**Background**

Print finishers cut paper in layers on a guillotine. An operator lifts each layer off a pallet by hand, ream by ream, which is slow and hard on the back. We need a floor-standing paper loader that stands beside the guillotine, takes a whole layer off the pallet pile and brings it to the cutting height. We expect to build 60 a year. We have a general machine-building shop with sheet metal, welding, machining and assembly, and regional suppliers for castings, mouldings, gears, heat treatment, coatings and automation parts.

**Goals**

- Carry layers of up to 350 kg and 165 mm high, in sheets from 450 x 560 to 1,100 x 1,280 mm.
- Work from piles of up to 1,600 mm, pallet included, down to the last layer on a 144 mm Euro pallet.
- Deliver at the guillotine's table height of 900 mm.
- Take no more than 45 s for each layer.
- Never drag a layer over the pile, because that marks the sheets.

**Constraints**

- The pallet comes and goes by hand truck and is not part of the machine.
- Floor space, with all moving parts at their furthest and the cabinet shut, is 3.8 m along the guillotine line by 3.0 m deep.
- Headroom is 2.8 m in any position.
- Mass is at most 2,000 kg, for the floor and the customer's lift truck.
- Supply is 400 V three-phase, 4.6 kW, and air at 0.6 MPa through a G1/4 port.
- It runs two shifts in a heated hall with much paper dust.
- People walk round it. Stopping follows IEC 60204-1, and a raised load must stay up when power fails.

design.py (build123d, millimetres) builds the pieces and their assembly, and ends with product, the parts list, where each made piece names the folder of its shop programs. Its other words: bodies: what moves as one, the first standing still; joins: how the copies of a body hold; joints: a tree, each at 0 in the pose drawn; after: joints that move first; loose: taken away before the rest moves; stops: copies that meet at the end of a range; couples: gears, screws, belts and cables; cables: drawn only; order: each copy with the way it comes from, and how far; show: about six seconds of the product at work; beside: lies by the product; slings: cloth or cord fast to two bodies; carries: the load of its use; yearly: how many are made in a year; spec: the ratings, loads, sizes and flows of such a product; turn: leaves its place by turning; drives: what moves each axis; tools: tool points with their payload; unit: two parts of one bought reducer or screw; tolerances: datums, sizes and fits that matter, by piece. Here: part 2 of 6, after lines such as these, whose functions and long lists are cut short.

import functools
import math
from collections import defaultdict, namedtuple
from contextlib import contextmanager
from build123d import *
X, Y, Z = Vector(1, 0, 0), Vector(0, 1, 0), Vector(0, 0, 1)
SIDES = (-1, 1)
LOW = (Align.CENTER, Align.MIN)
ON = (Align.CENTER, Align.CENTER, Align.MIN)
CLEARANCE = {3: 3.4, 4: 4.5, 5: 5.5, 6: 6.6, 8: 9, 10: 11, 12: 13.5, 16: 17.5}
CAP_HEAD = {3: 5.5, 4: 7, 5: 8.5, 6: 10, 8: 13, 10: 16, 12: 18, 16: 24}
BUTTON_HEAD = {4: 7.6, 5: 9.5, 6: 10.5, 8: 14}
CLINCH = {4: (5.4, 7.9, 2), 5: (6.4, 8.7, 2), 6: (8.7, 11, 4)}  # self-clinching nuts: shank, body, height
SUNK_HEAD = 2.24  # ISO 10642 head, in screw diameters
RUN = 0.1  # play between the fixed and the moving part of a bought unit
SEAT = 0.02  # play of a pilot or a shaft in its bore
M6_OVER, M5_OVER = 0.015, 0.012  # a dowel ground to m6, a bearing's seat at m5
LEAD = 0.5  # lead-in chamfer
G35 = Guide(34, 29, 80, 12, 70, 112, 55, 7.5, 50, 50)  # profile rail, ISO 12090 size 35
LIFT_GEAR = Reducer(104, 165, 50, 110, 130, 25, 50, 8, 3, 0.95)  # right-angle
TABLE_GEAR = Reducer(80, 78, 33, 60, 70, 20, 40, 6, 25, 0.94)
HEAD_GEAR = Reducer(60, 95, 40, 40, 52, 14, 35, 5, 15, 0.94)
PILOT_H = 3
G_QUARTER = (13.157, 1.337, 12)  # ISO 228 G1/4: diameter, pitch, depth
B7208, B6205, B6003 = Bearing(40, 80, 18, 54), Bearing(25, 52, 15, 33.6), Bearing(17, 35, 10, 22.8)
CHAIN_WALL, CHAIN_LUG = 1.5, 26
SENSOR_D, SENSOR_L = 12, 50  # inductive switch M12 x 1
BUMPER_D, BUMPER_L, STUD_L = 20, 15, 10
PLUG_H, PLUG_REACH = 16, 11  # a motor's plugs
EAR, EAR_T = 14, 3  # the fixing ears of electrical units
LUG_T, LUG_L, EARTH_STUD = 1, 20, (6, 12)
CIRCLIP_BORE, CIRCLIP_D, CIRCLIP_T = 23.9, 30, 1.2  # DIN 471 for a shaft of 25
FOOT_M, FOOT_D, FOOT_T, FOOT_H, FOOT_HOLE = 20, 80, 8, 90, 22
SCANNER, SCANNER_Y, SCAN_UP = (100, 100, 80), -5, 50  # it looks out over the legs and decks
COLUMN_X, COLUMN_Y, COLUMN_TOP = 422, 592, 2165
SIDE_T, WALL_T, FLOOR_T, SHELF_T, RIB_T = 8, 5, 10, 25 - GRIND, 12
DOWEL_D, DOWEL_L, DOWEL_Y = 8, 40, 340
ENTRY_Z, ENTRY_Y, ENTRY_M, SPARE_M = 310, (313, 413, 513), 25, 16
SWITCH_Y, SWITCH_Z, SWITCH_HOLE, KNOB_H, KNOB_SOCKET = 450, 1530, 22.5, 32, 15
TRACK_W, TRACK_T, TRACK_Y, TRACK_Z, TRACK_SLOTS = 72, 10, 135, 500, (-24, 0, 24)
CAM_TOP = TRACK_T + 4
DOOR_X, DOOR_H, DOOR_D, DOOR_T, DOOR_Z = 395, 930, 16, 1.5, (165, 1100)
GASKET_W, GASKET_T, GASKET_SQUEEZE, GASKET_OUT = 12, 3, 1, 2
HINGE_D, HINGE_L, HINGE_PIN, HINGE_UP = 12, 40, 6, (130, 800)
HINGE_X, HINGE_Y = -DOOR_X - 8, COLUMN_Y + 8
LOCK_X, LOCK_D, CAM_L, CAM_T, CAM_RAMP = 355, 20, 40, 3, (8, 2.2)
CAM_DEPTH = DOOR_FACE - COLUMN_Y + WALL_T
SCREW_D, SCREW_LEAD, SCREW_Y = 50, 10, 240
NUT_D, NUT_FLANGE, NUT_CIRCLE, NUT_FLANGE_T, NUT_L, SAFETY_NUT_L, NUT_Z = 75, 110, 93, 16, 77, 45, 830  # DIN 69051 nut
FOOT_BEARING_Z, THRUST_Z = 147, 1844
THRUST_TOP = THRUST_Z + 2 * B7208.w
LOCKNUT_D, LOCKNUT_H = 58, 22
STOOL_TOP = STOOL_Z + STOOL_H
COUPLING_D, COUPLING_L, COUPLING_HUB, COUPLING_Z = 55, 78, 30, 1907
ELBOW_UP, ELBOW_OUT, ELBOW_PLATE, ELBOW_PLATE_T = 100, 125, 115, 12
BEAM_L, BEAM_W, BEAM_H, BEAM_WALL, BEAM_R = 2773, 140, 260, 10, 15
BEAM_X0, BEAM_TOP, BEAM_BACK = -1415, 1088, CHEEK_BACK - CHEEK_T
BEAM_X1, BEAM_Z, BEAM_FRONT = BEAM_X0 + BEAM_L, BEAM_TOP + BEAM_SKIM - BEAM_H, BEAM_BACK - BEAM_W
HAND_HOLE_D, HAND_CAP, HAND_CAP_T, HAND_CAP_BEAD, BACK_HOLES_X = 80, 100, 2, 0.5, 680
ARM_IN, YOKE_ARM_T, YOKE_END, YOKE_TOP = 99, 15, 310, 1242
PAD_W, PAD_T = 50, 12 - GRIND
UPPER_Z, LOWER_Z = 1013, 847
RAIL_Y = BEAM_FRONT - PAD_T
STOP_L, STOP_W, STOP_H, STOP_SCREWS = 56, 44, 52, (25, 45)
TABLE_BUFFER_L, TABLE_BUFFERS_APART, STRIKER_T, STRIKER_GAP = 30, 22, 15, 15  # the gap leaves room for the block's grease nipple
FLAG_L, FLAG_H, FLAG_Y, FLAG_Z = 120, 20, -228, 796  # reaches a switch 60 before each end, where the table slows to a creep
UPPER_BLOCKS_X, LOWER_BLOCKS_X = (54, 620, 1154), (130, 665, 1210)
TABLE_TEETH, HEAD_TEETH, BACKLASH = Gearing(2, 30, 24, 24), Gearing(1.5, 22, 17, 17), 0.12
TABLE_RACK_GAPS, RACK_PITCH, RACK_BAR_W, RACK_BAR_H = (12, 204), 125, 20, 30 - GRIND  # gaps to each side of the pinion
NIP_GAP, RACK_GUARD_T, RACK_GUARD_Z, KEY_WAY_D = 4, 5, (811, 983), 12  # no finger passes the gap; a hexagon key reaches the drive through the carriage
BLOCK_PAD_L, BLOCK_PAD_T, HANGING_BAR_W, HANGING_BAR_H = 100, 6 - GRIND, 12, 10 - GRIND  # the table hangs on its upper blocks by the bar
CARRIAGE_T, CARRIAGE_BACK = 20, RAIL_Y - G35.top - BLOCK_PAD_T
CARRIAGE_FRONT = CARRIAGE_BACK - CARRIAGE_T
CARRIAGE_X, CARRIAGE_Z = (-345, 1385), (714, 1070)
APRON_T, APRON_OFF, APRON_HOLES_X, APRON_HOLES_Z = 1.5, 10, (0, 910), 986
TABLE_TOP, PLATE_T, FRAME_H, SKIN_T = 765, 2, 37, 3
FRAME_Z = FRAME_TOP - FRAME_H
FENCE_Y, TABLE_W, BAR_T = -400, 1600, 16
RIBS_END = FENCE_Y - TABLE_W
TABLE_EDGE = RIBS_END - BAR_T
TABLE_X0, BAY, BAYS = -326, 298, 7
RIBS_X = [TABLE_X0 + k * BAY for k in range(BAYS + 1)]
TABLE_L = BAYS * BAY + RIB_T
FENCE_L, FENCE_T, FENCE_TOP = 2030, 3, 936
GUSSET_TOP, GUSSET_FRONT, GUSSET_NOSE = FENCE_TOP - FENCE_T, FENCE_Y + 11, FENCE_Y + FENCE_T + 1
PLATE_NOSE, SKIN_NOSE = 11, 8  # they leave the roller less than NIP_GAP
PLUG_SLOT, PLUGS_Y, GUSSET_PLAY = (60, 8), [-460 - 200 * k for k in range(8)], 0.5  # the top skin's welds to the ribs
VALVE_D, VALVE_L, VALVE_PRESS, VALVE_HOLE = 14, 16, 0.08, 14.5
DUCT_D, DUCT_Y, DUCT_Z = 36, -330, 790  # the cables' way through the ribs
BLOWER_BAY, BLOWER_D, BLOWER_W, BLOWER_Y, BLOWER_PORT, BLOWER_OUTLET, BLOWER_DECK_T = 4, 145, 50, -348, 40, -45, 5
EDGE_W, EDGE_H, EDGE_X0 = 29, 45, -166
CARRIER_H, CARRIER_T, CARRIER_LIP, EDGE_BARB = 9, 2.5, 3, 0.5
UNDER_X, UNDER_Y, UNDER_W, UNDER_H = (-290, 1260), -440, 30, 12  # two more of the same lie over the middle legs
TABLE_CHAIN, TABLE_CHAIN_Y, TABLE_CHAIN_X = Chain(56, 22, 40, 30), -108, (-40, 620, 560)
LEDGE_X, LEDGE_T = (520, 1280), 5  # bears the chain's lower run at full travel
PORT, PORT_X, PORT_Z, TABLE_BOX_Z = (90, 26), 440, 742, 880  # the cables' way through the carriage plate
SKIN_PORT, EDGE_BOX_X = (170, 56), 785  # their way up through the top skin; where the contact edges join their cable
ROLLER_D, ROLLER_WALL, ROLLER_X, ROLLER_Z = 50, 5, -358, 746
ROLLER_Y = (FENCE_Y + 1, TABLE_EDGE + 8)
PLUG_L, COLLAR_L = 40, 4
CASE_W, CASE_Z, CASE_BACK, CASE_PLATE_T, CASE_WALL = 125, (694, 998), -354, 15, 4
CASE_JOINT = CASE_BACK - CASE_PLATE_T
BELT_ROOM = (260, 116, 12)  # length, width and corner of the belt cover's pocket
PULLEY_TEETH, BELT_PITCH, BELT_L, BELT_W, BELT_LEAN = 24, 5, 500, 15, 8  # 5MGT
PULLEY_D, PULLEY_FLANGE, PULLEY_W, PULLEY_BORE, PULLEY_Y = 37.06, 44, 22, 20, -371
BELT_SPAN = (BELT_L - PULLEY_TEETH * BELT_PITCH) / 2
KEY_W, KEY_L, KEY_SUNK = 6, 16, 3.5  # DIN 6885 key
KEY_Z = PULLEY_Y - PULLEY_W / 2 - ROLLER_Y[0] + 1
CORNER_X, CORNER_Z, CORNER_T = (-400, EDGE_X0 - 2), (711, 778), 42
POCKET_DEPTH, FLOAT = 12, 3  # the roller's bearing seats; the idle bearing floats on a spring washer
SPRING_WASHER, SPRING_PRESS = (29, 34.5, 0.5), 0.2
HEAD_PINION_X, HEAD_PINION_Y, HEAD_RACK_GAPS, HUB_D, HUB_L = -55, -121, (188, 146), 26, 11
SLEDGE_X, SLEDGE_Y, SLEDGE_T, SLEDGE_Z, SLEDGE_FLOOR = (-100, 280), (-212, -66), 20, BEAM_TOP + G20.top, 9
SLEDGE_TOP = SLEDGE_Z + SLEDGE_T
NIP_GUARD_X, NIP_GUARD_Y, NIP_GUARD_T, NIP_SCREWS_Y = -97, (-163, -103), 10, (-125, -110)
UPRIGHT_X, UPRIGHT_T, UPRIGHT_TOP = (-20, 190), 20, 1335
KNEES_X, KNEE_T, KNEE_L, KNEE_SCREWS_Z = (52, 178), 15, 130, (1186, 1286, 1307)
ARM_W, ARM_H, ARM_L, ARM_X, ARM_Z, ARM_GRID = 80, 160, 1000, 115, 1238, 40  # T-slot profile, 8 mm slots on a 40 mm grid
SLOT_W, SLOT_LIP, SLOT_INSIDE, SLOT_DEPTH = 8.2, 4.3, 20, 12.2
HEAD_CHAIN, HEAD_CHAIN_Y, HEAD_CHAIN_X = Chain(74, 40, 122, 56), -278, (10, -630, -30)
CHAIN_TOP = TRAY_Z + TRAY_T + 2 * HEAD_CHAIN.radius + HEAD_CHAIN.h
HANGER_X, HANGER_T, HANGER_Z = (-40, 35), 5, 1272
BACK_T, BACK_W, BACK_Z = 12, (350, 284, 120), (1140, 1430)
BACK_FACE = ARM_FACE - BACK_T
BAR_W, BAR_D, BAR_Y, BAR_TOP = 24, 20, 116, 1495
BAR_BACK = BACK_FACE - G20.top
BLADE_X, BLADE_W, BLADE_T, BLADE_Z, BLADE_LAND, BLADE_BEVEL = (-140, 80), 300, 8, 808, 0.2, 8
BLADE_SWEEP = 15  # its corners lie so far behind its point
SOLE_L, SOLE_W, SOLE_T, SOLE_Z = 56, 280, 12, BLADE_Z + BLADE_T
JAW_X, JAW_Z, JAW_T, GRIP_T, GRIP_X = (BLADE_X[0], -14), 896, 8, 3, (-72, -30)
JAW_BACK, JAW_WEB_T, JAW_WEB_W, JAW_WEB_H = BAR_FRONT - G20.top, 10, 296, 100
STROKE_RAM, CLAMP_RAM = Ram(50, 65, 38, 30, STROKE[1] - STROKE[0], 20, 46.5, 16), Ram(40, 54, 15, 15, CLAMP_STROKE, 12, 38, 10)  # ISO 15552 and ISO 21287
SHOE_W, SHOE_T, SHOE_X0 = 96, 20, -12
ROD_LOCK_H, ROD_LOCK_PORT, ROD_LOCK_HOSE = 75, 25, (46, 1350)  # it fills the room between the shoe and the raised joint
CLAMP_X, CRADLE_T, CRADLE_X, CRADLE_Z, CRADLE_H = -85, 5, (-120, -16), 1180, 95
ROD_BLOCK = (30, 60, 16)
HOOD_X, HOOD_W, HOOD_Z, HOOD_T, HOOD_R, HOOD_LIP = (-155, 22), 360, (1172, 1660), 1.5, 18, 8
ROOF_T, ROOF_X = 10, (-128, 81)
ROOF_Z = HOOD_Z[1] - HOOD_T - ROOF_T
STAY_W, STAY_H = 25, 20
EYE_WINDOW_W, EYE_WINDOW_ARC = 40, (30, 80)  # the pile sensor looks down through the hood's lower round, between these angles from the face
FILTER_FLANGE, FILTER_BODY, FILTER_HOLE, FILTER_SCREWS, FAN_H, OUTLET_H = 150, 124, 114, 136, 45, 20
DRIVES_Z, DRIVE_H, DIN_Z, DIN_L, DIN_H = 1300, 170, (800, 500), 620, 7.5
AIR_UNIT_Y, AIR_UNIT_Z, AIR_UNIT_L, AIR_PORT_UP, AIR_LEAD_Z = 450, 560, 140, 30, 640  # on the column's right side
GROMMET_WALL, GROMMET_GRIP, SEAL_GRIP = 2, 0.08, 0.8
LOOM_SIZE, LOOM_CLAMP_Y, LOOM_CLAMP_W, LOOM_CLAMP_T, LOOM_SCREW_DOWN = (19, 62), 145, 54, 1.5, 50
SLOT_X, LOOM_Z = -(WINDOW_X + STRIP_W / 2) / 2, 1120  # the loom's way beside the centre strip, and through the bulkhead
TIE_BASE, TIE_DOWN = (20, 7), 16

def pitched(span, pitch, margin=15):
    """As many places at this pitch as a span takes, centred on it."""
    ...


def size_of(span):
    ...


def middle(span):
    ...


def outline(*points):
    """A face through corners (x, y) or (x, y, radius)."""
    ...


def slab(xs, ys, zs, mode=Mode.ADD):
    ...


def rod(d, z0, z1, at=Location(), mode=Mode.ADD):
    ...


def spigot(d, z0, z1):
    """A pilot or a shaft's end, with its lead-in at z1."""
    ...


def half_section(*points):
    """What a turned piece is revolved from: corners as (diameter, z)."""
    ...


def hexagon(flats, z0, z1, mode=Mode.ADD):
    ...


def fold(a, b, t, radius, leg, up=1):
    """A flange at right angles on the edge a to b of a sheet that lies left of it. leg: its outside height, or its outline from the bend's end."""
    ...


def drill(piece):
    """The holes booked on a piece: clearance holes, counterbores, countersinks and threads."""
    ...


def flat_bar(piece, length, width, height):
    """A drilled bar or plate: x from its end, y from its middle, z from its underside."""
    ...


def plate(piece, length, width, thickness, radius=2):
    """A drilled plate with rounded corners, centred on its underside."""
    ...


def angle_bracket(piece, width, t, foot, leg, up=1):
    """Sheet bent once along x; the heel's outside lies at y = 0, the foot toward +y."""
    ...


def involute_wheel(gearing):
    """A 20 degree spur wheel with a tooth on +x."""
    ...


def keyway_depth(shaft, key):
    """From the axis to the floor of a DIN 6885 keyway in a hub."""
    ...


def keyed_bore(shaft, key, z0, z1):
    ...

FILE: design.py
def bore_lead_in(shaft, z):
    revolve(half_section((0, z), (shaft + 2 * LEAD, z), (shaft, z + LEAD), (0, z + LEAD)), Axis.Z, mode=Mode.SUBTRACT)


def make_table_pinion():
    with BuildPart() as part:
        extrude(involute_wheel(TABLE_TEETH), TABLE_TEETH.width, dir=Z)
        keyed_bore(TABLE_GEAR.shaft, TABLE_GEAR.key, 0, TABLE_TEETH.width)
        bore_lead_in(TABLE_GEAR.shaft, 0)
    return part.part


def make_head_pinion():
    """The teeth lie above z = 0, the hub with its set screw below."""
    with BuildPart() as part:
        extrude(involute_wheel(HEAD_TEETH), HEAD_TEETH.width, dir=Z)
        rod(HUB_D, -HUB_L, 0)
        keyed_bore(HEAD_GEAR.shaft, HEAD_GEAR.key, -HUB_L, HEAD_TEETH.width)
        bore_lead_in(HEAD_GEAR.shaft, -HUB_L)
        drill("Head pinion")
    return part.part


# ================================================================ table
def make_carriage_plate():
    (x0, x1), (z0, z1), end = CARRIAGE_X, CARRIAGE_Z, RIBS_X[-2] + 2 * RIB_T
    with BuildPart() as part:
        with BuildSketch():
            add(outline((0, 0, 5), (end - x0, 0, 5), (end - x0, GUSSET_TOP - z0, 5), (x1 - x0, GUSSET_TOP - z0, 12), (x1 - x0, z1 - z0, 3), (0, z1 - z0, 3)))
            with Locations((PORT_X - x0, PORT_Z - z0)):
                SlotOverall(*PORT, mode=Mode.SUBTRACT)
        extrude(amount=CARRIAGE_T)
        drill("Carriage plate")
    return part.part


def rib(piece):
    """From the carriage plate out to the table's edge, with a gusset at its root that backs the fence."""
    length, gusset, nose, top = CARRIAGE_FRONT - RIBS_END, CARRIAGE_FRONT - GUSSET_FRONT, CARRIAGE_FRONT - GUSSET_NOSE, GUSSET_TOP - FRAME_Z
    with BuildPart() as part:
        with BuildSketch():
            add(outline((0, 0), (length, 0), (length, FRAME_H), (gusset, FRAME_H, 8), (gusset, FRAME_H + 16, 4), (nose, FRAME_H + 26, 4), (nose, top, 5), (0, top)))
        extrude(amount=RIB_T)
        drill(piece)
    return part.part


def make_table_rib():
    return rib("Table rib")


def make_nose_rib():
    return rib("Nose rib")


def make_end_bar():
    return flat_bar("End bar", CARRIAGE_FRONT - RIBS_END, RIB_T, FRAME_H)


def make_edge_bar():
    return flat_bar("Edge bar", TABLE_L, BAR_T, FRAME_H)


def make_root_bar():
    return flat_bar("Root bar", BAY - RIB_T, BAR_T, FRAME_H)


def make_blower_deck():
    return plate("Blower deck", BAY - RIB_T, CARRIAGE_FRONT - FENCE_Y + BAR_T, BLOWER_DECK_T, 0)


def make_table_skin():
    return plate("Table skin", TABLE_L, CARRIAGE_FRONT - TABLE_EDGE, SKIN_T, 0)


def make_top_skin():
    """From its outer left corner. The upper flange of the air box: its tongues run on between the gussets to the carriage plate."""
    width, fence = CARRIAGE_FRONT - TABLE_EDGE, FENCE_Y - TABLE_EDGE
    with BuildPart() as part:
        with BuildSketch():
            add(outline((-SKIN_NOSE, 0), (TABLE_L, 0), (TABLE_L, width), (0, width), (0, fence - FENCE_T), (-SKIN_NOSE, fence - 3 * FENCE_T)))
            with Locations(*[(x - TABLE_X0 + RIB_T / 2, fence + FENCE_T - 1) for x in RIBS_X[:-1]]):
                Rectangle(RIB_T + GUSSET_PLAY, width - fence, align=LOW, mode=Mode.SUBTRACT)
            with Locations(*[(x - TABLE_X0 + RIB_T / 2, y - TABLE_EDGE) for x in RIBS_X[1:-1] for y in PLUGS_Y]):
                SlotOverall(*PLUG_SLOT, rotation=90, mode=Mode.SUBTRACT)
            with Locations((PORT_X - TABLE_X0, DUCT_Y - TABLE_EDGE)):
                SlotOverall(*SKIN_PORT, mode=Mode.SUBTRACT)
        extrude(amount=SKIN_T)
        drill("Top skin")
    return part.part


def make_table_plate():
    """The chromed face, from its outer left corner; the nose reaches out to the roller."""
    width = FENCE_Y + FENCE_T - TABLE_EDGE
    with BuildPart() as part:
        with BuildSketch():
            add(outline((-PLATE_NOSE, 0), (TABLE_L, 0, 2), (TABLE_L, width, 2), (0, width), (0, width - 2 * FENCE_T), (-PLATE_NOSE, width - 4 * FENCE_T)))
        extrude(amount=PLATE_T)
        drill("Table plate")
    return part.part


def make_block_pad():
    return flat_bar("Block pad", BLOCK_PAD_L, G35.block_w, BLOCK_PAD_T)


def make_hanging_bar():
    return flat_bar("Hanging bar", UPPER_BLOCKS_X[-1] - UPPER_BLOCKS_X[0] + G35.along, HANGING_BAR_W, HANGING_BAR_H)


def make_striker():
    """Stands on the carriage plate ahead of an outer block, and meets the buffers."""
    return flat_bar("Striker", RAIL_Y - STOP_H + BUMPER_D - CARRIAGE_BACK, PAD_W, STRIKER_T)


def make_rack_bar():
    return flat_bar("Rack bar", (sum(TABLE_RACK_GAPS) + 1) * math.pi * TABLE_TEETH.module, RACK_BAR_W, RACK_BAR_H)


def make_rack_guard():
    """Closes the gap between carriage and beam at one end, and follows the lower rail and its pad."""
    beam, pad, rail = (y - NIP_GAP - CARRIAGE_BACK for y in (BEAM_FRONT, RAIL_Y, RAIL_Y - G35.h))
    low, high, over = (LOWER_Z - RACK_GUARD_Z[0] + s * (width / 2 + NIP_GAP) for s, width in ((-1, G35.w), (1, G35.w), (1, PAD_W)))
    top = size_of(RACK_GUARD_Z)
    with BuildPart() as part:
        with BuildSketch():
            add(outline((0, 0), (pad, 0), (pad, low, 2), (rail, low, 2), (rail, high, 2), (pad, high, 2), (pad, over, 2), (beam, over, 2), (beam, top, 2), (0, top)))
        extrude(amount=RACK_GUARD_T)
    return part.part


def make_rack_shield():
    """Closes the same gap from below."""
    return plate("Rack shield", size_of(CARRIAGE_X) - 2 * RACK_GUARD_T, BEAM_FRONT - CARRIAGE_BACK, RACK_GUARD_T, 0)


def make_chain_ledge():
    return plate("Chain ledge", size_of(LEDGE_X), TABLE_CHAIN_Y + TABLE_CHAIN.w / 2 - CARRIAGE_BACK, LEDGE_T, 0)


def make_switch_flag():
    return flat_bar("Switch flag", FLAG_Y - CARRIAGE_BACK, FLAG_L, FLAG_H)


def make_fence():
    return angle_bracket("Fence", FENCE_L, FENCE_T, FENCE_TOP - TABLE_TOP, CARRIAGE_FRONT - FENCE_Y - 1)


def make_carriage_apron():
    return angle_bracket("Carriage apron", size_of(CARRIAGE_X), APRON_T, CARRIAGE_Z[1] + APRON_T - FENCE_TOP - 1, CARRIAGE_T + APRON_OFF + APRON_T)


# ================================================================ roller
def make_roller_tube():
    with BuildPart() as part:
        with BuildSketch():
            Circle(ROLLER_D / 2)
            Circle(ROLLER_D / 2 - ROLLER_WALL, mode=Mode.SUBTRACT)
        extrude(amount=size_of(ROLLER_Y))
    return part.part


def journal_section(*steps):
    """A plug for the roller's tube, a collar, then steps (diameter, end) out to the 6003 bearing's seat."""
    plug = ROLLER_D - 2 * ROLLER_WALL - 0.3
    points, start = [(plug - 2, -PLUG_L), (plug, 1 - PLUG_L), (plug, 0), (ROLLER_D, 0), (ROLLER_D, COLLAR_L)], COLLAR_L
    for d, end in steps:
        points, start = points + [(d, start), (d, end)], end
    seat = B6003.bore + M5_OVER
    return points + [(seat, start), (seat, start + B6003.w - LEAD), (seat - 2 * LEAD, start + B6003.w)]


def drive_journal_section():
    return journal_section((28, PULLEY_Y - PULLEY_W - ROLLER_Y[0]), (PULLEY_BORE - SEAT, CASE_JOINT + POCKET_DEPTH - B6003.w - ROLLER_Y[0]))


def idle_journal_section():
    return journal_section((22, ROLLER_Y[1] - TABLE_EDGE + POCKET_DEPTH - B6003.w))


def make_drive_journal():
    section = drive_journal_section()
    with BuildPart() as part:
        revolve(half_section((0, -PLUG_L), *section, (0, section[-1][1])), Axis.Z)
        with BuildSketch(Plane.YZ.offset(PULLEY_BORE / 2 - KEY_SUNK)):
            with Locations((0, KEY_Z)):
                SlotOverall(KEY_L, KEY_W, rotation=90)
        extrude(amount=KEY_W, mode=Mode.SUBTRACT)
    return part.part


def make_idle_journal():
    section = idle_journal_section()
    with BuildPart() as part:
        revolve(half_section((0, -PLUG_L), *section, (0, section[-1][1])), Axis.Z)
    return part.part


def make_drive_plate():
    return plate("Drive plate", CASE_W, size_of(CASE_Z), CASE_PLATE_T, 0)


def make_belt_cover():
    with BuildPart() as part:
        with BuildSketch():
            RectangleRounded(CASE_W - 1, size_of(CASE_Z), 2)
            RectangleRounded(*BELT_ROOM, rotation=90, mode=Mode.SUBTRACT)
        extrude(amount=CASE_JOINT - FENCE_Y - CASE_WALL)
        drill("Belt cover")
    return part.part


def make_belt_lid():
    """Its slot is open toward the table, so that it slides off past the roller"""
    x, y, gap = (CASE_W - 1) / 2, size_of(CASE_Z) / 2, ROLLER_D / 2 + 1
    back, level = ROLLER_X - gap - TABLE_X0 + 1 + x, ROLLER_Z - middle(CASE_Z)
    with BuildPart() as part:
        with BuildSketch():
            add(outline((-x, -y, 2), (x, -y, 2), (x, level - gap), (back, level - gap, gap), (back, level + gap, gap), (x, level + gap), (x, y, 2), (-x, y, 2)))
        extrude(amount=CASE_WALL)
        drill("Belt lid")
    return part.part


def corner_outline():
    """About the roller's axis; the tail falls to the table's level."""
    (x0, x1), (z0, z1) = [x - ROLLER_X for x in CORNER_X], [z - ROLLER_Z for z in CORNER_Z]
    table = TABLE_TOP - ROLLER_Z
    return outline((x0, z0, 4), (x1, z0, 2), (x1, table, 2), (x1 - 40, table, 12), (x1 - 70, z1, 12), (x0, z1, 4))


def make_corner_block():
    with BuildPart() as part:
        extrude(corner_outline(), CORNER_T)
        drill("Corner block")
    return part.part


# ================================================================ head carriage and arm
def make_head_carriage():
    return plate("Head carriage", size_of(SLEDGE_X), size_of(SLEDGE_Y), SLEDGE_T, 0)


def make_nip_guard():
    """Hangs from the carriage, and reaches over the rack ahead of the pinion."""
    (front, back), floor = NIP_GUARD_Y, BEAM_TOP + NIP_GAP - SLEDGE_Z
    teeth, rack = HEAD_PINION_Y - HEAD_TEETH.module * (HEAD_TEETH.teeth / 2 - 1) + NIP_GAP - front, floor + HEAD_TEETH.width
    with BuildPart() as part:
        with BuildSketch():
            add(outline((0, 0), (0, rack, 2), (teeth, rack, 3), (teeth, floor, 2), (back - front, floor, 2), (back - front, 0)))
        extrude(amount=NIP_GUARD_T)
        drill("Nip guard")
    return part.part


def make_upright():
    return plate("Upright", size_of(UPRIGHT_X), UPRIGHT_TOP - SLEDGE_Z, UPRIGHT_T, 0)


def make_knee():
    height = UPRIGHT_TOP - SLEDGE_TOP - 10
    with BuildPart() as part:
        with BuildSketch():
            add(outline((0, 0), (KNEE_L, 0), (KNEE_L, 35, 10), (30, height, 10), (0, height)))
        extrude(amount=KNEE_T)
        drill("Knee")
    return part.part


def make_chain_hanger():
    return angle_bracket("Chain hanger", size_of(HANGER_X), HANGER_T, CHAIN_TOP + HANGER_T - HANGER_Z, SLEDGE_Y[0] + HANGER_T - HEAD_CHAIN_Y + HEAD_CHAIN.w / 2 + 3)


def arm_section():
    """Outline and hollow of the 80 x 160 profile."""
    slot = [(SLOT_W / 2, 0), (SLOT_W / 2, SLOT_LIP), (SLOT_INSIDE / 2, SLOT_LIP), (SLOT_INSIDE / 2, SLOT_LIP + 2), (SLOT_W / 2, SLOT_DEPTH)]
    slot = [(-u, v) for u, v in slot] + slot[::-1]
    points = []
    for quarter, (length, depth) in enumerate([(ARM_W, ARM_H), (ARM_H, ARM_W)] * 2):
        side = [(2 - length / 2, 0), *[(at + u, v) for at in pitched((-length / 2, length / 2), ARM_GRID) for u, v in slot], (length / 2 - 2, 0)]
        points += [Vector(u, v - depth / 2).rotate(Axis.Z, 90 * quarter) for u, v in side]
    quarter = [(35, 7), (24, 12), (24, 28), (35, 33), (35, 47), (9, 47), (9, 66)]
    hollow = quarter + [(-u, v) for u, v in quarter[::-1]]
    return [(round(p.X, 2), round(p.Y, 2)) for p in points], hollow + [(-u, -v) for u, v in hollow]


def make_arm():
    outside, hollow = arm_section()
    with BuildPart() as part:
        with BuildSketch():
            add(outline(*outside))
            add(outline(*hollow), mode=Mode.SUBTRACT)
        extrude(amount=ARM_L)
        drill("Arm")
    return part.part


# ================================================================ gripper head
def make_back_plate():
    """Wide where it sits on the arm, narrow where it carries the hood."""
    arm, (low, blocks) = ARM_Z + ARM_H / 2, BACK_Z
    half = [(BACK_W[0], low, 3), (BACK_W[0], arm, 3), (BACK_W[1], arm, 8), (BACK_W[1], blocks, 8), (BACK_W[2], blocks + 90, 20), (BACK_W[2], ROOF_Z)]
    with BuildPart() as part:
        with BuildSketch():
            add(outline(*[(w / 2, z - low, *r) for w, z, *r in half], *[(-w / 2, z - low, *r) for w, z, *r in half[::-1]]))
        extrude(amount=BACK_T)
        drill("Back plate")
    return part.part


def make_cylinder_shoe():
    return flat_bar("Cylinder shoe", BACK_FACE - SHOE_X0, SHOE_W, SHOE_T)


def make_slide_bar():
    return flat_bar("Slide bar", BAR_TOP - SOLE_Z - SOLE_T, BAR_W, BAR_D)


def make_sole():
    return plate("Sole", SOLE_W, SOLE_L, SOLE_T, 4)


def make_blade():
    """The lower jaw. Its point goes in first, between two sheets, and the two bevels behind it lift the layer."""
    length, half, bevel = size_of(BLADE_X), BLADE_W / 2, (BLADE_T - BLADE_LAND) / math.tan(math.radians(BLADE_BEVEL))
    with BuildPart() as part:
        with BuildSketch():
            add(outline((0, 0), (BLADE_SWEEP, -half, 8), (length, -half, 8), (length, half, 8), (BLADE_SWEEP, half, 8)))
        extrude(amount=BLADE_T)
        for side in SIDES:
            across = Plane((0, 0, 0), Vector(half, -side * BLADE_SWEEP), Vector(-side * BLADE_SWEEP, -half))
            extrude(across * outline((0, BLADE_LAND), (bevel, BLADE_T), (0, BLADE_T)), BLADE_W, both=True, mode=Mode.SUBTRACT)
        drill("Blade")
    return part.part


def make_jaw():
    return plate("Jaw", size_of(JAW_X), BLADE_W, JAW_T, 4)


def make_jaw_web():
    return plate("Jaw web", JAW_WEB_W, JAW_WEB_H, JAW_WEB_T, 0)


def make_grip_pad():
    return plate("Grip pad", size_of(GRIP_X), BLADE_W - 20, GRIP_T, 8)


def make_rod_block():
    return plate("Rod block", *ROD_BLOCK, 0)


def make_cylinder_cradle():
    """Carries the clamp cylinder in front of the two slide bars."""
    (x0, x1), half = [x - CLAMP_X for x in CRADLE_X], BAR_Y + BAR_W / 2 - CRADLE_T
    web, reach, high = x1 - x0, BAR_BACK - CRADLE_X[0], CRADLE_H - 2 * CRADLE_T
    ear = [(0, 0), (web, 0), (web, 4, 3), (reach, 4, 5), (reach, high, 5), (web - 10, high, 15), (0, 25, 10)]
    with BuildPart() as part:
        slab((x0, x1), (-half, half), (0, CRADLE_T))
        fold((x0, -half), (x1, -half), CRADLE_T, CRADLE_T, outline(*ear))
        fold((x1, half), (x0, half), CRADLE_T, CRADLE_T, outline(*[(web - u, *rest) for u, *rest in ear]))
        drill("Cylinder cradle")
    return part.part


def make_hood_roof():
    return plate("Hood roof", size_of(ROOF_X), BACK_W[2], ROOF_T, 5)


def make_hood_stay():
    """Lies along the hood's side, and takes knocks to the back plate."""
    return flat_bar("Hood stay", BACK_FACE - HOOD_X[0] - 2 * HOOD_T, STAY_W, STAY_H)


def make_hood():
    """The face lies on z = 0; it turns back in a wide round at the top and into a short lip below, and the sides follow both."""
    bend, crown, depth = 2 * HOOD_T, HOOD_R + HOOD_T, size_of(HOOD_X)
    half, face = HOOD_W / 2 - bend, (crown, size_of(HOOD_Z) - crown)
    length, out = size_of(face) - 2 * bend, crown + bend
    side = outline((-out, 0, crown - bend), (length + out, 0, crown - bend), (length + out, depth - bend, 2), (-out, depth - bend, 2))
    back = lambda leg: outline((0, 0), (2 * half, 0), (2 * half, leg, 2), (0, leg, 2))
    lower_round, window = Axis((0, crown, crown), -X), Face.make_rect(EYE_WINDOW_W, 2 * HOOD_T, Plane((0, crown, HOOD_T / 2), X, Y))
    with BuildPart() as part:
        slab((-half, half), face, (0, HOOD_T))
        fold((half, face[0] + bend), (half, face[1] - bend), HOOD_T, HOOD_T, side)
        fold((-half, face[1] - bend), (-half, face[0] + bend), HOOD_T, HOOD_T, side)
        fold((half, face[1]), (-half, face[1]), HOOD_T, HOOD_R, back(depth - crown))
        fold((-half, face[0]), (half, face[0]), HOOD_T, HOOD_R, back(HOOD_LIP))
        revolve(window.rotate(lower_round, EYE_WINDOW_ARC[0]), lower_round, size_of(EYE_WINDOW_ARC), mode=Mode.SUBTRACT)
        drill("Hood")
    return part.part


# ================================================================ bought parts
def make_screw(name):
    """ISO 4762, 7380 or 10642, by its name."""
    kind, _, metric = name.partition(" screw M")
    d, length = map(int, metric.split("x"))
    tip, sunk = min(0.12 * d, 0.6), SUNK_HEAD * d
    head = {"Cap": lambda k: [(d, 0), (k, 0), (k, 0.9 * d), (k - 0.2 * d, d), (0, d)],
            "Button": lambda k: [(d, 0), (k, 0), (k, 0.08 * d), (0.9 * k, 0.22 * d), (0.8 * d, 0.55 * d), (0, 0.55 * d)],
            "Flush": lambda k: [(d, (d - sunk) / 2), (sunk, 0), (0, 0)]}[kind]((BUTTON_HEAD if kind == "Button" else CAP_HEAD)[d])
    top = head[-1][1]
    with BuildPart() as part:
        revolve(half_section((0, -length), (d - 2 * tip, -length), (d, tip - length), *head), Axis.Z)
        hexagon(0.8 * d if kind == "Cap" else 0.6 * d, top - (0.55 if kind == "Cap" else 0.35) * d, top, Mode.SUBTRACT)
    return part.part


def make_set_screw(d=5, length=6):
    with BuildPart() as part:
        revolve(half_section((0, -length), (d - 1.2, -length), (d, 0.6 - length), (d, 0), (0, 0)), Axis.Z)
        hexagon(d / 2, -d / 2, 0, Mode.SUBTRACT)
    return part.part


def make_nut(d, flats, height=None):
    """A thin nut, unless its height is given."""
    with BuildPart() as part:
        hexagon(flats, 0, height or d / 2)
        rod(d, 0, height or d / 2, mode=Mode.SUBTRACT)
    return part.part


def make_clinch_nut(d):
    shank, body, height = CLINCH[d]
    with BuildPart() as part:
        revolve(half_section((d, -0.9), (shank, -0.9), (shank, 0), (body, 0), (body, height), (d, height)), Axis.Z)
    return part.part


def make_earth_stud():
    with BuildPart() as part:
        spigot(EARTH_STUD[0], 0, EARTH_STUD[1])
    return part.part


def make_ring(bore, d, height):
    with BuildPart() as part:
        rod(d, 0, height)
        rod(bore, 0, height, mode=Mode.SUBTRACT)
    return part.part


def make_circlip():
    with BuildPart() as part:
        rod(CIRCLIP_D, 0, CIRCLIP_T)
        rod(CIRCLIP_BORE, 0, CIRCLIP_T, mode=Mode.SUBTRACT)
        slab((0, CIRCLIP_D), (-1.5, 1.5), (0, CIRCLIP_T), Mode.SUBTRACT)
    return part.part


def make_dowel():
    with BuildPart() as part:
        revolve(half_section((0, 0), (DOWEL_D - 2, 0), (DOWEL_D + M6_OVER, 1), (DOWEL_D + M6_OVER, DOWEL_L - 1), (DOWEL_D - 2, DOWEL_L), (0, DOWEL_L)), Axis.Z)
    return part.part


def make_levelling_foot():
    with BuildPart() as part:
        revolve(half_section((0, 0), (FOOT_D, 0), (FOOT_D, FOOT_T / 2), (2 * FOOT_M, FOOT_T), (FOOT_M, FOOT_T), (FOOT_M, FOOT_H), (0, FOOT_H)), Axis.Z)
        hexagon(10, FOOT_H - 10, FOOT_H, Mode.SUBTRACT)
    return part.part


def rail_section(guide, play=0):
    w, h = guide.w / 2 + play, guide.h + play
    half = [(w, 0), (w, 0.3 * h), (0.75 * w, 0.45 * h), (0.75 * w, 0.6 * h), (w, 0.75 * h), (w, 0.9 * h), (0.85 * w, h)]
    return Plane.YZ * outline(*half, *[(-y, z) for y, z in half[::-1]])


def make_rail(piece, guide, length):
    with BuildPart() as part:
        extrude(rail_section(guide), length, dir=X)
        drill(piece)
    return part.part


def make_block(piece, guide):
    """A steel body between two end caps with wipers."""
    w, half = guide.block_w / 2, guide.block_l / 2
    with BuildPart() as part:
        slab((-0.72 * half, 0.72 * half), (-w, w), (guide.under, guide.top))
        slab((-half, half), (0.5 - w, w - 0.5), (guide.under, guide.top - 1))
        extrude(rail_section(guide, RUN), half, both=True, mode=Mode.SUBTRACT)
        drill(piece)
    return part.part


def raceway(bearing, play):
    d, z, half = bearing.ring + 2 * play, bearing.w / 2, bearing.w / 5
    return [(d, z - half), (d - half, z - half / 2), (d - half, z + half / 2), (d, z + half)]


def make_inner_ring(bearing):
    with BuildPart() as part:
        revolve(half_section((bearing.bore, 0), (bearing.ring, 0), *raceway(bearing, 0), (bearing.ring, bearing.w), (bearing.bore, bearing.w)), Axis.Z)
    return part.part


def make_outer_ring(bearing):
    """With its balls and seals."""
    inside, seal = bearing.ring + 2 * RUN, (bearing.ring + 3 * bearing.d) / 4 - 2
    with BuildPart() as part:
        revolve(half_section((inside, 0.3), (seal, 0.3), (seal, 0), (bearing.d, 0), (bearing.d, bearing.w), (seal, bearing.w), (seal, bearing.w - 0.3), (inside, bearing.w - 0.3),
                             *raceway(bearing, RUN)[::-1]), Axis.Z)
    return part.part


def plug_at(servo, which):
    """The middle of a motor's power (-1) or encoder (1) plug."""
    return servo.square / 2 + PLUG_H / 2, which * 10, 0.22 * servo.length - servo.length


def make_servo_case(piece, servo):
    """The flange's face lies on z = 0; the corners are open for its four screws."""
    half, notch = servo.square / 2, servo.circle / math.sqrt(8) - CAP_HEAD[servo.screw] / 2 - 1
    with BuildPart() as part:
        with BuildSketch():
            RectangleRounded(servo.square, servo.square, 0.15 * servo.square)
        extrude(amount=-servo.flange)
        with BuildSketch():
            Rectangle(servo.square, 2 * notch)
            Rectangle(2 * notch, servo.square)
        extrude(amount=-0.8 * servo.length)
        rod(servo.square - 8, -servo.length, 0)
        spigot(servo.pilot - SEAT, 0, PILOT_H)
        for which in SIDES:
            x, y, z = plug_at(servo, which)
            slab((half / 2, half + PLUG_H), (y - 9, y + 9), (z - PLUG_REACH, z + PLUG_REACH))
        rod(half + 2 * RUN, -0.7 * servo.length - RUN, RUN - 2 * servo.flange, mode=Mode.SUBTRACT)
        rod(servo.shaft + 2 * RUN, -0.9 * servo.length - RUN, PILOT_H, mode=Mode.SUBTRACT)
        drill(piece)
    return part.part


def make_servo_rotor(servo):
    with BuildPart() as part:
        spigot(servo.shaft, -0.9 * servo.length, servo.shaft_l)
        rod(servo.square / 2, -0.7 * servo.length, -2 * servo.flange)
    return part.part


def gear_room(gear):
    return round(0.62 * gear.d)

def make_reducer_housing(piece, gear, servo):
    """The output face lies on z = 0, the motor's at the far end."""
    end = -gear.body - gear.flange
    with BuildPart() as part:
        with BuildSketch(Plane.XY.offset(end)):
            RectangleRounded(servo.square, servo.square, 0.15 * servo.square)
        extrude(amount=gear.flange)
        rod(gear.d, -gear.body, 0)
        spigot(gear.pilot - SEAT, 0, PILOT_H)
        rod(servo.pilot, end, end + PILOT_H + 1, mode=Mode.SUBTRACT)
        rod(gear_room(gear), end, -PILOT_H, mode=Mode.SUBTRACT)
        rod(gear.shaft + 5 + 2 * RUN, -PILOT_H, PILOT_H, mode=Mode.SUBTRACT)
        drill(piece)
    return part.part


def make_elbow_housing(piece, gear, servo):
    motor = Plane((0, 0, -ELBOW_UP), Y, X)
    with BuildPart() as part:
        with BuildSketch():
            RectangleRounded(ELBOW_PLATE, ELBOW_PLATE, 8)
        extrude(amount=-ELBOW_PLATE_T)
        with BuildSketch(motor.offset(ELBOW_OUT)):
            RectangleRounded(servo.square, servo.square, 0.15 * servo.square)
        extrude(amount=-gear.flange)
        rod(gear.d, -gear.body, 0)
        rod(0.72 * gear.d, 0, ELBOW_OUT, motor.location)
        spigot(gear.pilot - SEAT, 0, PILOT_H)
        rod(servo.pilot, ELBOW_OUT - PILOT_H - 1, ELBOW_OUT, motor.location, Mode.SUBTRACT)
        rod(gear_room(gear) - 8, 0, ELBOW_OUT, motor.location, Mode.SUBTRACT)
        rod(gear_room(gear), 15 - gear.body, -PILOT_H, mode=Mode.SUBTRACT)
        rod(gear.shaft + 5 + 2 * RUN, -PILOT_H, PILOT_H, mode=Mode.SUBTRACT)
        drill(piece)
    return part.part


def make_reducer_input(gear, servo):
    """The slit clamp hub on the motor's shaft, from the motor's face."""
    d, length = (gear_room(gear) - 8, ELBOW_OUT - gear_room(gear) / 2) if gear is LIFT_GEAR else (gear_room(gear), servo.shaft_l + 4 - RUN)
    with BuildPart() as part:
        rod(d - 2 * RUN, PILOT_H + 2, length)
        rod(servo.shaft, 0, servo.shaft_l + 1, mode=Mode.SUBTRACT)
        slab((0, d), (-0.75, 0.75), (0, servo.shaft_l), Mode.SUBTRACT)
    return part.part


def keyed_shaft(d, key, z0, z1):
    spigot(d - SEAT, z0, z1)
    slab((0, keyway_depth(d, key) - 0.3), (SEAT / 2 - key / 2, key / 2 - SEAT / 2), (z0 + 1, z1 - 1))


def make_reducer_output(piece, gear, servo, shoulder):
    """The planet carrier with its keyed shaft."""
    inside = gear.body - 15 - RUN if gear is LIFT_GEAR else gear.body + gear.flange - servo.shaft_l - 4
    with BuildPart() as part:
        rod(gear_room(gear) - 2 * RUN, -inside, -PILOT_H - RUN)
        rod(gear.shaft + 5, -PILOT_H - RUN, shoulder)
        keyed_shaft(gear.shaft, gear.key, shoulder, gear.shaft_l)
        drill(piece)
    return part.part


def make_ball_screw():
    """From the underside of its foot bearing."""
    foot, seat, top = B6205.bore + M5_OVER, THRUST_Z - FOOT_BEARING_Z, THRUST_TOP + LOCKNUT_H + 2 - FOOT_BEARING_Z
    with BuildPart() as part:
        revolve(half_section((0, -5), (B6205.bore, -5), (B6205.bore, -CIRCLIP_T - RUN), (CIRCLIP_BORE, -CIRCLIP_T - RUN), (CIRCLIP_BORE, 0), (foot, 0), (foot, B6205.w),
                             (B6205.bore + 6, B6205.w), (B6205.bore + 6, B6205.w + 8), (SCREW_D, B6205.w + 8), (SCREW_D, seat), (B7208.bore, seat), (B7208.bore, top), (0, top)), Axis.Z)
        keyed_shaft(LIFT_GEAR.shaft, LIFT_GEAR.key, top, COUPLING_Z + COUPLING_HUB - 1 - FOOT_BEARING_Z)
    return part.part


def make_ball_nut():
    """From the top of its flange; the safety nut hangs below."""
    with BuildPart() as part:
        rod(NUT_D, -NUT_FLANGE_T - SAFETY_NUT_L, NUT_L)
        rod(NUT_FLANGE, -NUT_FLANGE_T, 0)
        rod(SCREW_D + 2 * RUN, -NUT_FLANGE_T - SAFETY_NUT_L, NUT_L, mode=Mode.SUBTRACT)
        drill("Ball nut")
    return part.part


def make_locknut():
    with BuildPart() as part:
        rod(LOCKNUT_D, 0, LOCKNUT_H)
        rod(B7208.bore, 0, LOCKNUT_H, mode=Mode.SUBTRACT)
        with PolarLocations(LOCKNUT_D / 2, 4):
            Box(5, 6, LOCKNUT_H, align=ON, mode=Mode.SUBTRACT)
    return part.part


def make_coupling():
    with BuildPart() as part:
        rod(COUPLING_D, 0, COUPLING_HUB)
        rod(COUPLING_D - 3, COUPLING_HUB, COUPLING_L - COUPLING_HUB)
        rod(COUPLING_D, COUPLING_L - COUPLING_HUB, COUPLING_L)
        keyed_bore(LIFT_GEAR.shaft, LIFT_GEAR.key, 0, COUPLING_HUB)
        keyed_bore(LIFT_GEAR.shaft, LIFT_GEAR.key, STOOL_TOP - LIFT_GEAR.shaft_l - COUPLING_Z - 1, COUPLING_L)
    return part.part


def make_buffer(d, length, stud):
    with BuildPart() as part:
        revolve(half_section((0, -STUD_L), (stud, -STUD_L), (stud, 0), (d, 0), (d, length - 2), (d - 4, length), (0, length)), Axis.Z)
    return part.part


def make_rack(piece, gearing, gaps):
    """The pitch line lies on y = 0, with a gap at x = 0."""
    m, pitch, slope = gearing.module, math.pi * gearing.module, math.tan(math.radians(20))
    mouth, floor, ends = pitch / 4 + m * slope, pitch / 4 - 1.25 * m * slope, (-(gaps[0] + 0.5) * pitch, (gaps[1] + 0.5) * pitch)
    teeth = [(k * pitch + x, y) for k in range(gaps[1], -gaps[0] - 1, -1) for x, y in ((mouth, m), (floor, -1.25 * m), (-floor, -1.25 * m), (-mouth, m))]
    with BuildPart() as part:
        extrude(Face(Wire.make_polygon([(ends[0], m - gearing.rack_h), (ends[1], m - gearing.rack_h), (ends[1], m), *teeth, (ends[0], m)])), gearing.width, dir=Z)
        drill(piece)
    return part.part


def make_pulley(piece, bore, key, hub=0):
    with BuildPart() as part:
        with BuildSketch():
            Circle(PULLEY_D / 2)
            with PolarLocations(PULLEY_D / 2 - 0.6, PULLEY_TEETH, 180 / PULLEY_TEETH):
                Circle(1.6, mode=Mode.SUBTRACT)
        extrude(amount=PULLEY_W)
        rod(PULLEY_FLANGE, 0, 2)
        rod(PULLEY_FLANGE, PULLEY_W - 2, PULLEY_W)
        if hub:
            rod(B6003.ring, -hub, 0)
        keyed_bore(bore, key, -hub, PULLEY_W)
        drill(piece)
    return part.part


def make_belt():
    with BuildPart() as part:
        with BuildSketch():
            with Locations((BELT_SPAN / 2, 0)):
                SlotCenterToCenter(BELT_SPAN, PULLEY_D + 3.4)
                SlotCenterToCenter(BELT_SPAN, PULLEY_D, mode=Mode.SUBTRACT)
        extrude(amount=BELT_W / 2, both=True)
    return part.part


def make_key():
    with BuildPart() as part:
        with BuildSketch():
            SlotOverall(KEY_L - SEAT, KEY_W - SEAT)
        extrude(amount=KEY_W)
    return part.part


def make_cable_chain(piece, chain, lower, upper):
    """The bend's axis is z, and it opens toward +x; lower and upper are the lengths of its runs, each ending in a lug."""
    def band(height, past):
        inner, outer = chain.radius - height / 2, chain.radius + height / 2
        ends = lower + past, upper + past
        return outline((ends[0], -outer), (ends[0], -inner), (-inner, -inner, inner), (-inner, inner, inner), (ends[1], inner), (ends[1], outer), (-outer, outer, outer), (-outer, -outer, outer))

    back, links = chain.radius + chain.h / 2, round(math.pi * chain.radius / chain.link)
    with BuildPart() as part:
        extrude(band(chain.h, 0), chain.w / 2, both=True)
        extrude(band(chain.h - 2 * CHAIN_WALL, 1), chain.w / 2 - CHAIN_WALL, both=True, mode=Mode.SUBTRACT)
        for side, run in zip(SIDES, (lower, upper)):
            slab((run, run + CHAIN_LUG), (side * back, side * (back - CHAIN_WALL)), (-chain.w / 2, chain.w / 2))
        seams = [Pos(x, side * back) * Rot(0, 0, 90) for side, run in zip(SIDES, (lower, upper)) for x in range(chain.link // 2, int(run), chain.link)]
        with Locations(*seams, *PolarLocations(back, links, 90 + 90 / links, 180).locations):
            Box(CHAIN_WALL, 2, chain.w, mode=Mode.SUBTRACT)
        drill(piece)
    return part.part


def make_barrel_sensor(d):
    """Its face lies on z = 0, and it looks toward +z."""
    with BuildPart() as part:
        rod(d, 8 - SENSOR_L, 0)
        rod(d - 3, -SENSOR_L, 8 - SENSOR_L)
    return part.part


def make_limit_cam():
    half = [(7.9, 3), (7.9, 7.9), (4.9, 7.9), (4.9, TRACK_T + RUN), (7.9, TRACK_T + RUN), (7.9, CAM_TOP)]
    with BuildPart() as part:
        with BuildSketch(Plane.YZ):
            add(outline(*half, *[(-y, z) for y, z in half[::-1]]))
        extrude(amount=20, both=True)
        drill("Limit cam")
    return part.part


def make_air_valve():
    """The paper presses the ball down, and air flows out round it."""
    with BuildPart() as part:
        revolve(half_section((8, -VALVE_L), (VALVE_D - 1, -VALVE_L), (VALVE_D + VALVE_PRESS, 2 - VALVE_L), (VALVE_D + VALVE_PRESS, 0), (6, 0), (8, -1.5)), Axis.Z)
        with Locations((0, 0, -3.5)):
            Sphere(4.2)
    return part.part


def make_blower():
    """Stands on its outlet flange."""
    axis = Plane((0, 0, BLOWER_D / 2 + 20), X, Y).location
    with BuildPart() as part:
        slab((-100, 100), (-BLOWER_W / 2 - 3, BLOWER_W / 2 + 3), (0, 5))
        rod(BLOWER_D, -BLOWER_W / 2, BLOWER_W / 2, axis)
        rod(90, 0, BLOWER_W / 2 + 26, axis)
        rod(BLOWER_PORT + 6, 0, BLOWER_D / 2 + 20, Pos(BLOWER_OUTLET, 0))
        rod(BLOWER_D - 6, 3 - BLOWER_W / 2, BLOWER_W / 2 - 3, axis, Mode.SUBTRACT)
        rod(BLOWER_PORT, -BLOWER_W, 0, axis, Mode.SUBTRACT)
        rod(BLOWER_PORT, 0, BLOWER_D / 2 + 20, Pos(BLOWER_OUTLET, 0), Mode.SUBTRACT)
        drill("Blower")
    return part.part


def profile(half, length):
    """A symmetric section along x, from its right half as (across, height)."""
    extrude(Plane.YZ * outline(*half, *[(-y, *rest) for y, *rest in half[::-1]]), length, dir=X)


def make_edge_carrier():
    half, lip = EDGE_H / 2, EDGE_H / 2 - CARRIER_LIP
    with BuildPart() as part:
        profile([(half, 0), (half, CARRIER_H), (lip, CARRIER_H), (lip, CARRIER_H - 1.5), (lip + 1, CARRIER_H - 1.5), (lip + 1, CARRIER_T)], TABLE_X0 + TABLE_L - EDGE_X0)
        drill("Edge carrier")
    return part.part


def make_safety_edge():
    """Its two barbed feet snap under the carrier's lips, and bridge the screws; the switching chamber is not drawn"""
    half, lip, catch = EDGE_H / 2, EDGE_H / 2 - CARRIER_LIP, CARRIER_H - 1.5
    with BuildPart() as part:
        profile([(lip - 3, catch), (lip - 3, CARRIER_T), (lip - 1, CARRIER_T), (lip + EDGE_BARB, catch), (lip, catch), (lip, CARRIER_H), (half, CARRIER_H), (half, EDGE_W, 4)], TABLE_X0 + TABLE_L - EDGE_X0)
    return part.part


def make_crush_edge():
    with BuildPart() as part:
        profile([(UNDER_W / 2, 0), (UNDER_W / 2, UNDER_H, 4)], size_of(UNDER_X))
    return part.part


def make_scanner():
    """Its mirror turns behind the conical window."""
    (w, d, h), foot = SCANNER, SCAN_UP - 15
    with BuildPart() as part:
        with BuildSketch():
            RectangleRounded(w, d, 12)
        extrude(amount=foot)
        revolve(half_section((0, foot), (0.7 * w, foot), (0.9 * w, h - 12), (0.9 * w, h), (0, h)), Axis.Z)
        drill("Area scanner")
    return part.part


def make_filter(piece, height):
    """A flange, and a louvred frame with its mat."""
    with BuildPart() as part:
        Box(FILTER_FLANGE, FILTER_FLANGE, EAR_T, align=ON)
        Box(FILTER_BODY, FILTER_BODY, height, align=ON)
        rod(FILTER_HOLE, 0, height - 4, mode=Mode.SUBTRACT)
        with GridLocations(0, 10, 1, 9):
            Box(FILTER_HOLE - 20, 5, height, align=ON, mode=Mode.SUBTRACT)
        drill(piece)
    return part.part


def make_spring_washer():
    """Bowed: its rim stands on z = 0, and its crown presses the bearing's outer ring."""
    (bore, d, t), crown = SPRING_WASHER, FLOAT + SPRING_PRESS
    with BuildPart() as part:
        with BuildSketch(Plane.XZ):
            with BuildLine():
                ThreePointArc((-d / 2, 0), (0, crown - t), (d / 2, 0))
                Line((d / 2, 0), (d / 2, t))
                ThreePointArc((d / 2, t), (0, crown), (-d / 2, t))
                Line((-d / 2, t), (-d / 2, 0))
            make_face()
        extrude(amount=d, both=True)
        rod(d - RUN, 0, crown + 1, mode=Mode.INTERSECT)
        rod(bore, 0, crown + 1, mode=Mode.SUBTRACT)
    return part.part


def make_hand_cap():
    """The bead on its skirt catches behind the beam's wall."""
    inside, skirt, bead, end = HAND_HOLE_D - 3, HAND_HOLE_D - 0.2, HAND_HOLE_D + 2 * HAND_CAP_BEAD, -BEAM_WALL - 4
    with BuildPart() as part:
        with BuildSketch():
            RectangleRounded(HAND_CAP, HAND_CAP, 5)
        extrude(amount=HAND_CAP_T)
        revolve(half_section((inside, 0), (inside, end), (skirt - 1, end), (bead, -BEAM_WALL - 1), (bead, -BEAM_WALL), (skirt, -BEAM_WALL), (skirt, 0)), Axis.Z)
    return part.part


def make_grease_nipple():
    """On a banjo, which takes the line to the nut."""
    with BuildPart() as part:
        rod(6, -STUD_L, 0)
        hexagon(12, 0, 10)
        rod(4, 10, 14)
        with Locations((0, 0, 16)):
            Sphere(3.25)
    return part.part


def make_unit(piece, w, h, d):
    """A housing with a fixing ear above and below, a recessed face and a row of lamps."""
    with BuildPart() as part:
        slab((-w / 2, w / 2), (-h / 2 - EAR, h / 2 + EAR), (0, EAR_T))
        slab((-w / 2, w / 2), (-h / 2, h / 2), (0, d))
        slab((5 - w / 2, w / 2 - 5), (h / 2 - 24, h / 2 - 8), (d - 1, d), Mode.SUBTRACT)
        with Locations((0, -h / 4, d)):
            with GridLocations(12, 0, int(w // 16), 1):
                Cylinder(3, 4, mode=Mode.SUBTRACT)
        drill(piece)
    return part.part


def make_servo_drive(piece, w, d):
    """Cooling fins at its side; display, terminal plug and bus sockets in its face."""
    h = DRIVE_H
    with BuildPart() as part:
        slab((-w / 2, w / 2), (-h / 2 - EAR, h / 2 + EAR), (0, EAR_T))
        slab((-w / 2, w / 2), (-h / 2, h / 2), (0, d - 10))
        slab((4 - w / 2, 16 - w / 2), (10 - h / 2, 30), (0, d))
        with Locations((w / 2, 0, 8)):
            with Locations(*[(0, 0, 9 * k) for k in range(7)]):
                Box(w / 2, h, 5, align=ON, mode=Mode.SUBTRACT)
        slab((5 - w / 2, w / 2 - 5), (h / 2 - 26, h / 2 - 10), (d - 12, d), Mode.SUBTRACT)
        for y in (-50, -20, 10):
            slab((w / 2 - 20, w / 2 - 6), (y, y + 18), (d - 20, d), Mode.SUBTRACT)
        drill(piece)
    return part.part


def make_din_rail():
    """Top-hat rail, EN 60715 35 x 7.5."""
    half = [(13.5, 0), (13.5, DIN_H - 1), (17.5, DIN_H - 1), (17.5, DIN_H), (12.5, DIN_H), (12.5, 1)]
    with BuildPart() as part:
        with BuildSketch(Plane.YZ):
            add(outline(*half, *[(-y, z) for y, z in half[::-1]]))
        extrude(amount=DIN_L / 2, both=True)
        drill("DIN rail")
    return part.part


def make_module(module):
    """A rail-mounted device: terminal shoulders above and below, spring claws behind."""
    w, h, d = module.w / 2, module.h / 2, module.d
    half = [(17.5, DIN_H), (17.5, DIN_H - 1), (17, DIN_H - 1), (17.5, DIN_H - 3), (19, DIN_H - 3), (19, DIN_H), (h, DIN_H), (h, 0.7 * d), (0.55 * h, 0.7 * d), (0.55 * h, d)]
    with BuildPart() as part:
        with BuildSketch(Plane.YZ):
            add(outline(*half, *[(-y, z) for y, z in half[::-1]]))
        extrude(amount=w, both=True)
        with Locations((0, 0, 0.7 * d)):
            with GridLocations(15, 1.55 * h, max(int(w // 7.5), 1), 2):
                Cylinder(2.5, 10, mode=Mode.SUBTRACT)
    return part.part


def make_air_unit():
    """Lockable shut-off valve, filter with bowl, regulator with knob and gauge, safety exhaust valve, pressure switch."""
    upright, half = Plane((0, 0, AIR_PORT_UP), X, Y).location, AIR_UNIT_L / 2
    with BuildPart() as part:
        slab((-half, half), (-20, 20 + 2 * EAR), (0, EAR_T))
        slab((-half, half), (-20, 20), (0, 52))
        rod(40, -105, 0, upright)
        rod(32, 0, 65, upright)
        rod(40, 0, 70)
        rod(G_QUARTER[0], half - G_QUARTER[2], half, Plane((0, 0, AIR_PORT_UP), Y, X).location, Mode.SUBTRACT)
        drill("Air unit")
    return part.part


def make_earth_lug():
    with BuildPart() as part:
        rod(12, 0, LUG_T)
        slab((-3, 3), (0, LUG_L), (0, LUG_T))
        slab((-3, 3), (9, LUG_L), (0, 6))
        rod(CLEARANCE[6], 0, LUG_T, mode=Mode.SUBTRACT)
    return part.part


def make_blanking_plug():
    with BuildPart() as part:
        rod(SPARE_M, -SIDE_T - 2, 0)
        rod(SPARE_M + 4, 0, 2)
        slab((-5, 5), (-0.8, 0.8), (0.5, 2), Mode.SUBTRACT)
    return part.part


def make_gland(bore):
    with BuildPart() as part:
        rod(ENTRY_M, -SIDE_T - 2, 0)
        hexagon(30, 0, 20)
        rod(26, 20, 28)
        rod(bore, -SIDE_T - 2, 28, mode=Mode.SUBTRACT)
    return part.part


def make_panel_socket():
    with BuildPart() as part:
        rod(ENTRY_M, -SIDE_T - 2, 0)
        hexagon(30, 0, 5)
        rod(23, 5, 24)
        rod(19, 10, 24, mode=Mode.SUBTRACT)
    return part.part


def make_grommet(d, wall):
    """A rubber sleeve that lines a hole, with a collar on z = 0."""
    bore, tight = d - 2 * GROMMET_WALL, d + GROMMET_GRIP
    with BuildPart() as part:
        revolve(half_section((bore, -wall), (d - 0.6, -wall), (tight, 1 - wall), (tight, 0), (d + 4, 0), (d + 3, GROMMET_WALL), (bore, GROMMET_WALL)), Axis.Z)
    return part.part


def make_oval_grommet(slot, wall, grip=GROMMET_GRIP):
    with BuildPart() as part:
        for over, depth in ((grip, -wall), (4, GROMMET_WALL)):
            with BuildSketch():
                SlotOverall(*[size + over for size in slot])
                SlotOverall(*[size - 2 * GROMMET_WALL for size in slot], mode=Mode.SUBTRACT)
            extrude(amount=depth)
    return part.part


def make_loom_clamp():
    """A sleeve that leads the loom through the slot beside the centre strip, with a tab that lies on the yoke's arm."""
    with BuildPart() as part:
        with BuildSketch():
            RectangleRounded(*[size + 2 * LOOM_CLAMP_T for size in LOOM_SIZE], 2 + LOOM_CLAMP_T)
            with Locations((-ARM_IN - YOKE_ARM_T - LOOM_CLAMP_T / 2 - SLOT_X, -LOOM_SCREW_DOWN - 8)):
                Rectangle(LOOM_CLAMP_T, LOOM_SCREW_DOWN, align=LOW)
            RectangleRounded(*LOOM_SIZE, 2, mode=Mode.SUBTRACT)
        extrude(amount=LOOM_CLAMP_W / 2, both=True)
        drill("Loom clamp")
    return part.part


def make_cable_tie():
    """On its adhesive base; the wire runs along y."""
    half = TIE_BASE[0] / 2
    with BuildPart() as part:
        slab((-half, half), (-half, half), (0, 1))
        slab((-4, 4), (-2, 2), (0, TIE_BASE[1]))
        rod(4, -half, half, Plane((0, 0, 3), X, Y).location, Mode.SUBTRACT)
    return part.part


def make_main_switch():
    with BuildPart() as part:
        slab((-30, 30), (-30, 30), (-65, 0))
        slab((-3, 3), (-3, 3), (0, SIDE_T + 5 + KNOB_SOCKET))
        drill("Main switch")
    return part.part


def make_switch_plate():
    return plate("Switch plate", 66, 66, 5, 6)


def make_switch_knob():
    with BuildPart() as part:
        rod(42, 0, 14)
        slab((-6, 6), (-24, 24), (14, KNOB_H))
        slab((-3, 3), (-3, 3), (0, KNOB_SOCKET), Mode.SUBTRACT)
        drill("Switch knob")
    return part.part


def make_hinge_pin():
    with BuildPart() as part:
        rod(HINGE_D, -HINGE_L, 0)
        slab((-3, 3), (COLUMN_Y - HINGE_Y, 0), (-HINGE_L, 0))
        rod(HINGE_PIN - RUN, 0, HINGE_L - 15)
    return part.part


def make_hinge_socket():
    with BuildPart() as part:
        rod(HINGE_D, 0, HINGE_L)
        slab((0, -DOOR_X - HINGE_X), (-3, 3), (0, HINGE_L))
        rod(HINGE_PIN, 0, HINGE_L - 10, mode=Mode.SUBTRACT)
    return part.part


def make_lock_body():
    """From the door's face, z inward."""
    with BuildPart() as part:
        rod(LOCK_D + 8, -4, 0)
        rod(LOCK_D, 0, CAM_DEPTH - RUN)
        rod(14, -4, CAM_DEPTH, mode=Mode.SUBTRACT)
        rod(17, -4, 2, mode=Mode.SUBTRACT)
    return part.part


def make_lock_spindle():
    with BuildPart() as part:
        rod(17 - 2 * RUN, 0, 2)
        rod(14 - 2 * RUN, 0, CAM_DEPTH)
        slab((-4, 4), (-4, 4), (-4, CAM_DEPTH + CAM_T - RUN))
        drill("Lock spindle")
    return part.part


def make_lock_cam():
    """The ramp on its leading side draws the door onto the gasket."""
    run, rise = CAM_RAMP
    with BuildPart() as part:
        with BuildSketch():
            with Locations((0, 5 - CAM_L / 2)):
                SlotOverall(CAM_L + 10, 20, rotation=90)
            Rectangle(8 + RUN, 8 + RUN, mode=Mode.SUBTRACT)
        extrude(amount=CAM_T)
        extrude(Plane.XZ.offset(15) * outline((10 - run, 0), (10 + RUN, 0), (10 + RUN, rise)), CAM_L, dir=-Y, mode=Mode.SUBTRACT)
    return part.part


def make_door_gasket():
    """The door's rim presses into it."""
    w, h = 2 * (DOOR_X + GASKET_OUT), DOOR_H + 2 * GASKET_OUT
    with BuildPart() as part:
        with BuildSketch():
            Rectangle(w, h)
            Rectangle(w - 2 * GASKET_W, h - 2 * GASKET_W, mode=Mode.SUBTRACT)
        extrude(amount=GASKET_T)
    return part.part


def ram_length(ram):
    return 2 * ram.cap + ram.piston + ram.stroke


def port_at(ram, end, side):
    """The middle of the push-in fitting at a cylinder's rod end (0) or far end (1)."""
    return 0, side * (ram.square / 2 + 7), -ram.cap / 2 - end * (ram_length(ram) - ram.cap)


def make_cylinder(piece, ram, side, pilot=0):
    """The rod's end cap lies on z = 0."""
    with BuildPart() as part:
        with BuildSketch():
            RectangleRounded(ram.square, ram.square, 6)
            with GridLocations(ram.square, ram.square / 4, 2, 2):
                Rectangle(8, 5, mode=Mode.SUBTRACT)
        extrude(amount=-ram_length(ram))
        if pilot:
            spigot(pilot - RUN, 0, SHOE_T)
        for end in (0, 1):
            x, y, z = port_at(ram, end, side)
            slab((-7, 7), (0, y + side * 7), (z - 6, z + 6))
        rod(ram.bore, ram.cap - ram_length(ram), -ram.cap, mode=Mode.SUBTRACT)
        rod(ram.rod + 2 * RUN, -ram.cap, SHOE_T, mode=Mode.SUBTRACT)
        drill(piece)
    return part.part


def make_rod_lock():
    """From the shoe's underside, z down; springs grip the stroke's rod, and air frees it."""
    half = STROKE_RAM.square / 2
    with BuildPart() as part:
        with BuildSketch():
            RectangleRounded(2 * half, 2 * half, 6)
        extrude(amount=ROD_LOCK_H)
        slab((-7, 7), (0, half + 14), (ROD_LOCK_PORT - 6, ROD_LOCK_PORT + 6))
        rod(STROKE_RAM.rod + 2 * RUN, 0, ROD_LOCK_H, mode=Mode.SUBTRACT)
        drill("Rod lock")
    return part.part
